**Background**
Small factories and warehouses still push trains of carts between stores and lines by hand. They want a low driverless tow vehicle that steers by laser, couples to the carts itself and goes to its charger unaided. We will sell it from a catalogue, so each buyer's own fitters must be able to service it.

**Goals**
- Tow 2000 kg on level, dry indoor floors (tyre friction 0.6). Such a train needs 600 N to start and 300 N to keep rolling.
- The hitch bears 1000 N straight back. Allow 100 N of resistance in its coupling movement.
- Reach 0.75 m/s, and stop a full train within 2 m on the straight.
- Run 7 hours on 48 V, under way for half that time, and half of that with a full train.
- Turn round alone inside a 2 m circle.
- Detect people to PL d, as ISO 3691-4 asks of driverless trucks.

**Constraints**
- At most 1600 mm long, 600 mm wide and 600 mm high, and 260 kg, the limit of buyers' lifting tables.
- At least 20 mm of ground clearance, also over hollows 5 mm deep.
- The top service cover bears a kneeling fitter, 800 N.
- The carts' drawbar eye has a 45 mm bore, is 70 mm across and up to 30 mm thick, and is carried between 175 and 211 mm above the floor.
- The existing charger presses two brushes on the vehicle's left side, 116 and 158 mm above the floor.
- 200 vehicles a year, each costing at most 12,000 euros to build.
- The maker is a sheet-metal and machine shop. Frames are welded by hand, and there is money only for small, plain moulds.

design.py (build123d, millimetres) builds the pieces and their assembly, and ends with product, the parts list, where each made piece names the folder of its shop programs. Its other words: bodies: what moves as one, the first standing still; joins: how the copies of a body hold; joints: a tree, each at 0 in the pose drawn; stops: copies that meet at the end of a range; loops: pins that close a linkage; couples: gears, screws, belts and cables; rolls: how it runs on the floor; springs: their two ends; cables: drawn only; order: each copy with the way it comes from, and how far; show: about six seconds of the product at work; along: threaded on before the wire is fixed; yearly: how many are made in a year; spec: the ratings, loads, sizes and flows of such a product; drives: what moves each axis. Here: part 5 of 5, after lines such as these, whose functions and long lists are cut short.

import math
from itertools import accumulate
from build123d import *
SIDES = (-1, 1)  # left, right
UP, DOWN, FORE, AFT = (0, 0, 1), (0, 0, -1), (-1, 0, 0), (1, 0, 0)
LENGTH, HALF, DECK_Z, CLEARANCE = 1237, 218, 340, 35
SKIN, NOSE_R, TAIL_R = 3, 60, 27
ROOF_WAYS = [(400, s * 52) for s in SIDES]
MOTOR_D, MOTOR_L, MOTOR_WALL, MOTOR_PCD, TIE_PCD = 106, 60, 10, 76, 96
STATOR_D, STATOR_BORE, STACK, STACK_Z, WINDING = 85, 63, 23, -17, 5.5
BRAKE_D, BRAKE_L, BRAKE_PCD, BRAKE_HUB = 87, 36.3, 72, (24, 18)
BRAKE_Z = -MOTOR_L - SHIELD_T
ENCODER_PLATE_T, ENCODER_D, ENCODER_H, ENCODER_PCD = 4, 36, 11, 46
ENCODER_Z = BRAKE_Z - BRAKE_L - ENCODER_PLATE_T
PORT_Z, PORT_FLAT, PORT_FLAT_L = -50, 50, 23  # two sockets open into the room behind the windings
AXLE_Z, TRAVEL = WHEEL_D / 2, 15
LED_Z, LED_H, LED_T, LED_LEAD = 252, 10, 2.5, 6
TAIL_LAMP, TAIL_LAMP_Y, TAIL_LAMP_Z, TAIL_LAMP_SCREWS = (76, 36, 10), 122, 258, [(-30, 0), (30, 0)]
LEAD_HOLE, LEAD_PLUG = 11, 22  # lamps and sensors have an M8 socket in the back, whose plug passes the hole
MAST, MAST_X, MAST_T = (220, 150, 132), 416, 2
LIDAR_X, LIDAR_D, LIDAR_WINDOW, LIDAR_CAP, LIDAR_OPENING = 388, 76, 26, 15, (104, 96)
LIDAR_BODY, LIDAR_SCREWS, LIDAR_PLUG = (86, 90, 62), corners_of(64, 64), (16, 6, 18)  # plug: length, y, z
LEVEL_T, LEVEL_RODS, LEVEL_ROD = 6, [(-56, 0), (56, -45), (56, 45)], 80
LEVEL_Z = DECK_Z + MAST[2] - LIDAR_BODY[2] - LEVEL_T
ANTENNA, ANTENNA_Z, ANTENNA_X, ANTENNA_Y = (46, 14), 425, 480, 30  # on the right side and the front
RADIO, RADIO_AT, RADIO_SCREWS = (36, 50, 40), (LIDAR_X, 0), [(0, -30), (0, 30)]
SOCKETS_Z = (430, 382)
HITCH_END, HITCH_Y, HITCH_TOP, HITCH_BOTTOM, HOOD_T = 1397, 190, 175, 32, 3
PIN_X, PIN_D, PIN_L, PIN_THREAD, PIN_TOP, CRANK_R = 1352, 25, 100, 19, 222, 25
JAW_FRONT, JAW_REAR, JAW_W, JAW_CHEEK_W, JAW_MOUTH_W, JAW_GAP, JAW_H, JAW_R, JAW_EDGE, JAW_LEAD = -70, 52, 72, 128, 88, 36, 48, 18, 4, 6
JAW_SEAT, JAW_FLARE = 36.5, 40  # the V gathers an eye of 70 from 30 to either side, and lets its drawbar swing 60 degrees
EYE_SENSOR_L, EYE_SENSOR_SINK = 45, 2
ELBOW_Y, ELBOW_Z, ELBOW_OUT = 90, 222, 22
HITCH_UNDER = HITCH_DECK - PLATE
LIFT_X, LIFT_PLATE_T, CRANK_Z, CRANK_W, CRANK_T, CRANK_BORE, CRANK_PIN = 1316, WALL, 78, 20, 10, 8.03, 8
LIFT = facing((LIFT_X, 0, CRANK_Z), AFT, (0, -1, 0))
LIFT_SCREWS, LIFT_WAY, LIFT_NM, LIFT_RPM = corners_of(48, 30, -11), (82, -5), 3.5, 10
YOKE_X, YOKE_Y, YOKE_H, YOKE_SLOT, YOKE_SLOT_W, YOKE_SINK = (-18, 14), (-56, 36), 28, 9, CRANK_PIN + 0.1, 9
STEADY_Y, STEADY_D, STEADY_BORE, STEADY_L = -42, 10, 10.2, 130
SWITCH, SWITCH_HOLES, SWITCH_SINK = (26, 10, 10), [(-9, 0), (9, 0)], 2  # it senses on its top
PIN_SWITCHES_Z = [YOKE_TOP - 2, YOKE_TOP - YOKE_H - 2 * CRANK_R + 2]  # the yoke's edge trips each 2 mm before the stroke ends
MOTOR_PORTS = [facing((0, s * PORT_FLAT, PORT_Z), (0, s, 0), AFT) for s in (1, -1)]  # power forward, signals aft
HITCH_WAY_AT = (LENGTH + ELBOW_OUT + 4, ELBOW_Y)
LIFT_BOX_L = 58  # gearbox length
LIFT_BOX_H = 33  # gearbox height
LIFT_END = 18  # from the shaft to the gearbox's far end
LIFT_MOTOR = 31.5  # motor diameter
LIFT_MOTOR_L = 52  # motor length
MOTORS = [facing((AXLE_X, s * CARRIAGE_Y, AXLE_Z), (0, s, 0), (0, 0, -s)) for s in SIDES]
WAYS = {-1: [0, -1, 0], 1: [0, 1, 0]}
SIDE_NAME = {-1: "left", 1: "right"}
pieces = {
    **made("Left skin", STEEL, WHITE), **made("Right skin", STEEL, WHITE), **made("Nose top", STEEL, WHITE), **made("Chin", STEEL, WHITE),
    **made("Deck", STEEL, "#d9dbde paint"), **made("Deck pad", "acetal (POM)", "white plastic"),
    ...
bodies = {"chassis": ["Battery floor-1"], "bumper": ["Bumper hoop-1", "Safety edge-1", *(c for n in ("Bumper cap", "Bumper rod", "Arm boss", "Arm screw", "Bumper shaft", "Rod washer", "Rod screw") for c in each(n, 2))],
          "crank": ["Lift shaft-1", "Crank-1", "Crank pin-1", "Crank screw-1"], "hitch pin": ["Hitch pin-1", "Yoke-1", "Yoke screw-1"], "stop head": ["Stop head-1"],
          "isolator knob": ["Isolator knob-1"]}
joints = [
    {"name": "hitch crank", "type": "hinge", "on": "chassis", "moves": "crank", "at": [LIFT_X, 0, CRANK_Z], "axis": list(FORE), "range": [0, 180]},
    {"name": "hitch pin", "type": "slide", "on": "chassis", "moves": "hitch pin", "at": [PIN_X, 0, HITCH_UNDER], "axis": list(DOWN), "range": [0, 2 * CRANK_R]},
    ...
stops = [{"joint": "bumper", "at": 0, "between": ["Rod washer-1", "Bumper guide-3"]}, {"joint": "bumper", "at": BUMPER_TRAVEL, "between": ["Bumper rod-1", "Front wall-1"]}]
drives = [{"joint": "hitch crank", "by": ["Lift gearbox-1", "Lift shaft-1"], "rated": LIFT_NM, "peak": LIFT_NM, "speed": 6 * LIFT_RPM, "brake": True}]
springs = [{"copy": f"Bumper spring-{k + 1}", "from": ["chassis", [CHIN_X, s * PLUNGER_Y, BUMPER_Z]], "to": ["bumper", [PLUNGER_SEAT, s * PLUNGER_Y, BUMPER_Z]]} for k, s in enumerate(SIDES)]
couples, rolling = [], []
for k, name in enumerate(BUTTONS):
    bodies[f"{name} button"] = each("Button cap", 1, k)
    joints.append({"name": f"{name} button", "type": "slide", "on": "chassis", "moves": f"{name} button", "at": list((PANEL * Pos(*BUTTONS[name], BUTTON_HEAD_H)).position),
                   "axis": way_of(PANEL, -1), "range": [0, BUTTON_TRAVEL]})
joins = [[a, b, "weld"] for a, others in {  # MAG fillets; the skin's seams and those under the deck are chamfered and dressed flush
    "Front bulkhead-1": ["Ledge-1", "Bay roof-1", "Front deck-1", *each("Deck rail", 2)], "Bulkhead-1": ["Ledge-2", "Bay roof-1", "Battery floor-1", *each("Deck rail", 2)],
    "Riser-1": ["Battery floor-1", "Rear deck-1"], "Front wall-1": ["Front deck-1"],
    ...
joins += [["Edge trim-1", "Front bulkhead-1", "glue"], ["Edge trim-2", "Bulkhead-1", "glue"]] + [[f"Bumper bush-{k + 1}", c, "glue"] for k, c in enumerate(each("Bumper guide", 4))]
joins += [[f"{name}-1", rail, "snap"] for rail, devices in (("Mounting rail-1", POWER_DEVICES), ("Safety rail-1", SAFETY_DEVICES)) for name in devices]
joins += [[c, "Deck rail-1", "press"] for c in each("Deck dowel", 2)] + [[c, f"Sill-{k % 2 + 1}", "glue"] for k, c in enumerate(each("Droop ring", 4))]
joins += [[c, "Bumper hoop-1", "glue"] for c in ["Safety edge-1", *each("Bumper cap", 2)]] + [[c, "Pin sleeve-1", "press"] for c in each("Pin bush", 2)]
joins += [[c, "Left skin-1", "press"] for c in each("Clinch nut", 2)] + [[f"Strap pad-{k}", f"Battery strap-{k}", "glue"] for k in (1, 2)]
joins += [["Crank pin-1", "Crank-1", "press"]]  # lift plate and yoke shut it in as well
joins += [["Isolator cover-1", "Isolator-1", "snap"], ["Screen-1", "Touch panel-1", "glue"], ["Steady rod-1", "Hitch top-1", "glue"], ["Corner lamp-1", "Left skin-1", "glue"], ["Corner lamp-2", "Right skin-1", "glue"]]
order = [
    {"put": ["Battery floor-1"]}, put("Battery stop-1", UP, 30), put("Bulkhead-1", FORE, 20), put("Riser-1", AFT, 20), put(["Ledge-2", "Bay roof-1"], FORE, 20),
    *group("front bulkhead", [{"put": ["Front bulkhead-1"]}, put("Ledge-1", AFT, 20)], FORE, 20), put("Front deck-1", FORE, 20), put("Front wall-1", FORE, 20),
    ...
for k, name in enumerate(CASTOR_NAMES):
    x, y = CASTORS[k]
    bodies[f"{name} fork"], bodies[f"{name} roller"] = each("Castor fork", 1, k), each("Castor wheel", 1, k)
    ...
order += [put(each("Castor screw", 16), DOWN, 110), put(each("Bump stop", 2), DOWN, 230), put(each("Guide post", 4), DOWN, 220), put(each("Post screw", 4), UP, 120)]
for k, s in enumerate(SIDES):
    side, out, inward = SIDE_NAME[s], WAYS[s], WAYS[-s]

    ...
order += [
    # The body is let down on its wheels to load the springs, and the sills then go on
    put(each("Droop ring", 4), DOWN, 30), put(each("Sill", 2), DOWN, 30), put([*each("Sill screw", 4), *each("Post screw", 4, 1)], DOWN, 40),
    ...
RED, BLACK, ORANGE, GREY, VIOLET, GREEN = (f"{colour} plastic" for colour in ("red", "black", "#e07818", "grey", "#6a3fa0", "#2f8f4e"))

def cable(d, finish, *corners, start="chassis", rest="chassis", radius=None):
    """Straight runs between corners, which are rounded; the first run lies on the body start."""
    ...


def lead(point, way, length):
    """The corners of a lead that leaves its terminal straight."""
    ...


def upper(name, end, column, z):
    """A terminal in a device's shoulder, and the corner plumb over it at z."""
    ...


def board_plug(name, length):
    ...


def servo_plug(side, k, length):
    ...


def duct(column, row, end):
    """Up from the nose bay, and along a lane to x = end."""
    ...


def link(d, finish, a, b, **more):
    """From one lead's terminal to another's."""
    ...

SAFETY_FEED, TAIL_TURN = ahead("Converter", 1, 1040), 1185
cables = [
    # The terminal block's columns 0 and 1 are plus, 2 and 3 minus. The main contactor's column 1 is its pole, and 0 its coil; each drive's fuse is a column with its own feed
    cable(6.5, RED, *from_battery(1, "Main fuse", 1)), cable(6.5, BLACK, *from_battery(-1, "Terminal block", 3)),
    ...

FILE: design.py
for k, s in enumerate(SIDES):
    side, motor = SIDE_NAME[s], MOTORS[k]
    carriage, (power, signals) = f"{side} carriage", [(motor * p * Pos(0, 0, 25)).position for p in MOTOR_PORTS]
    x, y = ROOF_WAYS[k]
    cables += [
        cable(9, ORANGE, power, (x - 12, power.Y, AXLE_Z), (x - 12, s * 112, 145), (x - 2, y + s * 8, 205), *servo_plug(s, 0, 33)[::-1], start=carriage, radius=27),
        cable(6, GREEN, *lead(signals + (0, 3 * s, 0), AFT, 35), (signals.X + 35, signals.Y + 3 * s, 190), (x, y - s * 7, 175), (x, y - s * 7, 240), *servo_plug(s, 2, 31)[::-1], start=carriage),
        cable(5, GREEN, *lead(signals - (0, 3.5 * s, 0), AFT, 35), (signals.X + 35, signals.Y - 3.5 * s, 190), (x - 10, y - s * 15, 175), (x - 10, y - s * 4, 220), (x - 10, y - s * 4, 278 + 7 * s),
              *upper("Speed monitor", -1, 1 - k, 278 + 7 * s)[::-1], start=carriage),
        cable(3.5, GREY, *board_plug(f"{side} corner lamp", 95), (225, s * 180, 235), *lead((NOSE_R + LED_LEAD, s * (HALF - LEAD_PLUG), LED_Z), WAYS[-s], 16)[::-1]),
        cable(3.5, GREY, *board_plug(f"{side} tail lamp", 40), *duct(2, 4 - k, TAIL_TURN - 5), *lead((LENGTH - LEAD_PLUG, s * TAIL_LAMP_Y, TAIL_LAMP_Z), FORE, 30)[::-1]),
    ]
    # Brake and encoder wires run beside the brake, through the end shield and round to the signal socket
    r = BRAKE_D / 2 + 3.3
    for d, finish, v, *first in ((2, GREY, 1.6, (-BRAKE_D / 2, 1.6, -96), (-r, 1.6, -90)), (2.5, GREEN, -1.4, (-ENCODER_D / 2, -1.4, ENCODER_Z - 8), (-r, -1.4, ENCODER_Z - 8))):
        corners = [*first, (-r, v, BRAKE_Z - 1), (-36, v, 2 - MOTOR_L), (-34, v - 4, PORT_Z), (-22, -26, PORT_Z), (v, -30, PORT_Z), (v, 7 - PORT_FLAT, PORT_Z)]
        cables.append(cable(d, finish, *[(motor * Pos(*c)).position for c in corners], start=carriage, rest=carriage, radius=3 * d))
    phases = [(34, 10, STACK_Z - STACK - WINDING), (22, 16, PORT_Z), (0, 22, PORT_Z), (0, PORT_FLAT - 7, PORT_Z)]
    cables.append(cable(4, ORANGE, *[(motor * Pos(*c)).position for c in phases], start=carriage, rest=carriage))

# In the lidar box, each lead to a wall lies in a loop long enough to lift the box off and reach the plug
RADIO_BACK, BOX_BACK = RADIO_AT[0] + RADIO[0] / 2, MAST_X + MAST[0] / 2
LIDAR_PORT = Vector(LIDAR_X + LIDAR_BODY[0] / 2 + LIDAR_PLUG[0], LIDAR_PLUG[1], LEVEL_Z + LEVEL_T + LIDAR_PLUG[2])
cables += [
    link(5, GREEN, lead((RADIO_BACK, LIDAR_PORT.Y, 378), AFT, 62), lead(LIDAR_PORT, AFT, 21)),
    *(cable(5, GREEN, (RADIO_BACK, y, 356), (470, y, 356), (470, s * 60, 356), (470, s * 60, 455), (470, s * 14, 455), (484, 0, z), (BOX_BACK - 20, 0, z), radius=15)
      for s, y, z in zip(SIDES, (-12, 14), SOCKETS_Z)),
    cable(3, BLACK, (RADIO_BACK, -8, 368), (500, -8, 368), (500, -55, 368), (500, -55, 460), (ANTENNA_X, 30, 460), (ANTENNA_X, 30, ANTENNA_Z), (ANTENNA_X, MAST[1] / 2 - 12, ANTENNA_Z)),
    cable(3, BLACK, (RADIO_BACK, 20, 368), (430, 20, 368), (430, 62, 375), (335, 62, 375), (335, 62, ANTENNA_Z), (335, ANTENNA_Y, ANTENNA_Z), (MAST_X - MAST[0] / 2 + 12, ANTENNA_Y, ANTENNA_Z)),
]


def hitch_lead(d, finish, name, column, row, dy, dz, *corners, radius=None):
    """From the control board to the socket in the tail, and from its plug down through the hitch's top plate and on by corners."""
    x, y, z = HITCH_WAY_AT[0] + dz, ELBOW_Y + dy, ELBOW_Z + dz
    return [cable(d, finish, *board_plug(name, 40), *duct(column, row, TAIL_TURN), (TAIL_TURN + 12, y, z), (LENGTH - 10, y, z)),
            cable(d, finish, (LENGTH + 8, y, z), (x, y, z), *corners, radius=radius)]

for k, (name, z) in enumerate(zip(("pin up", "pin down"), PIN_SWITCHES_Z)):
    x, way = HITCH_WAY_AT[0] + 4 * k - 2, (LIFT * Pos(LIFT_WAY[0] + 4 * k - 2, LIFT_WAY[1], LIFT_PLATE_T + 16)).position
    switch = lead((LIFT_X + LIFT_PLATE_T + SWITCH[2] / 2, STEADY_Y - SWITCH[0] / 2, z), WAYS[-1], 29)
    cables += hitch_lead(3.5, GREY, name, 2, k, -2.5, 4 * k - 2, (x, ELBOW_Y - 2.5, way.Z), (x, way.Y, way.Z), way, *switch[::-1], radius=15 + k)
    tag = (LIFT * Pos(LIFT_END - LIFT_BOX_L - LIFT_MOTOR_L - 6, SIDES[k] * 0.33 * LIFT_MOTOR, -LIFT_BOX_H / 2)).position
    cables += hitch_lead(2.5, (RED, BLACK)[k], "hitch motor", 1, -0.4 * k, 2.5, 4 * k - 2, (x, ELBOW_Y + 2.5, HITCH_UNDER - 20), (x, tag.Y, tag.Z), tag, radius=16)

EYE_LEAD = lead((PIN_X - JAW_SEAT - EYE_SENSOR_SINK - EYE_SENSOR_L, 0, HITCH_TOP + JAW_GAP / 2), FORE, 14)
cables += [cable(3.5, GREY, *board_plug("drawbar", 50), *duct(2, 2, TAIL_TURN), (TAIL_TURN + 12, ELBOW_Y, ELBOW_Z + 5), (LENGTH - 10, ELBOW_Y, ELBOW_Z + 5)),
           cable(3.5, GREY, *EYE_LEAD, (HITCH_WAY_AT[0], ELBOW_Y - 11, EYE_LEAD[1].Z))]  # to a second outlet of the plug

product = {
    "name": "Laser-navigated tugger, 2000 kg",
    "yearly": 200,
    "pieces": pieces, "bodies": bodies, "joins": joins, "joints": joints, "stops": stops, "couples": couples, "springs": springs, "drives": drives,
    "loops": [{"between": ["hitch pin", "crank"], "type": "slot", "at": [PIN_X + YOKE_X[0] + YOKE_SLOT / 2, 0, CRANK_Z + CRANK_R], "axis": list(AFT), "along": WAYS[1]}],
    "rolls": {"along": list(FORE), "wheels": rolling},  # it also steers, by the wheels' difference in speed
    "cables": cables, "order": order,
    "show": [{"light": True, "seconds": 0.4},
             {"move": {"hitch crank": 180}, "seconds": 0.9},
             {"move": {"roll": -300}, "seconds": 1},
             {"move": {"hitch crank": 0}, "seconds": 0.9},
             {"move": {"roll": 600}, "seconds": 2},
             {"move": {"roll": 590}, "seconds": 0.3},
             {"move": {"hitch crank": 180}, "seconds": 0.9}],
    "spec": {"grams": 200000,
             "volts": 48, "run_hours": 7,
             "work": [{"drive": "hitch crank", "by": "motor", "out": "hitch pin", "travel": 2 * CRANK_R, "newtons": 100, "rated": 1000 * LIFT_NM}],
             "loads": [{"on": "Hitch pin-1", "newtons": 1000, "way": list(AFT), "at": [PIN_X, 0, HITCH_TOP + JAW_GAP / 2]}]},
}
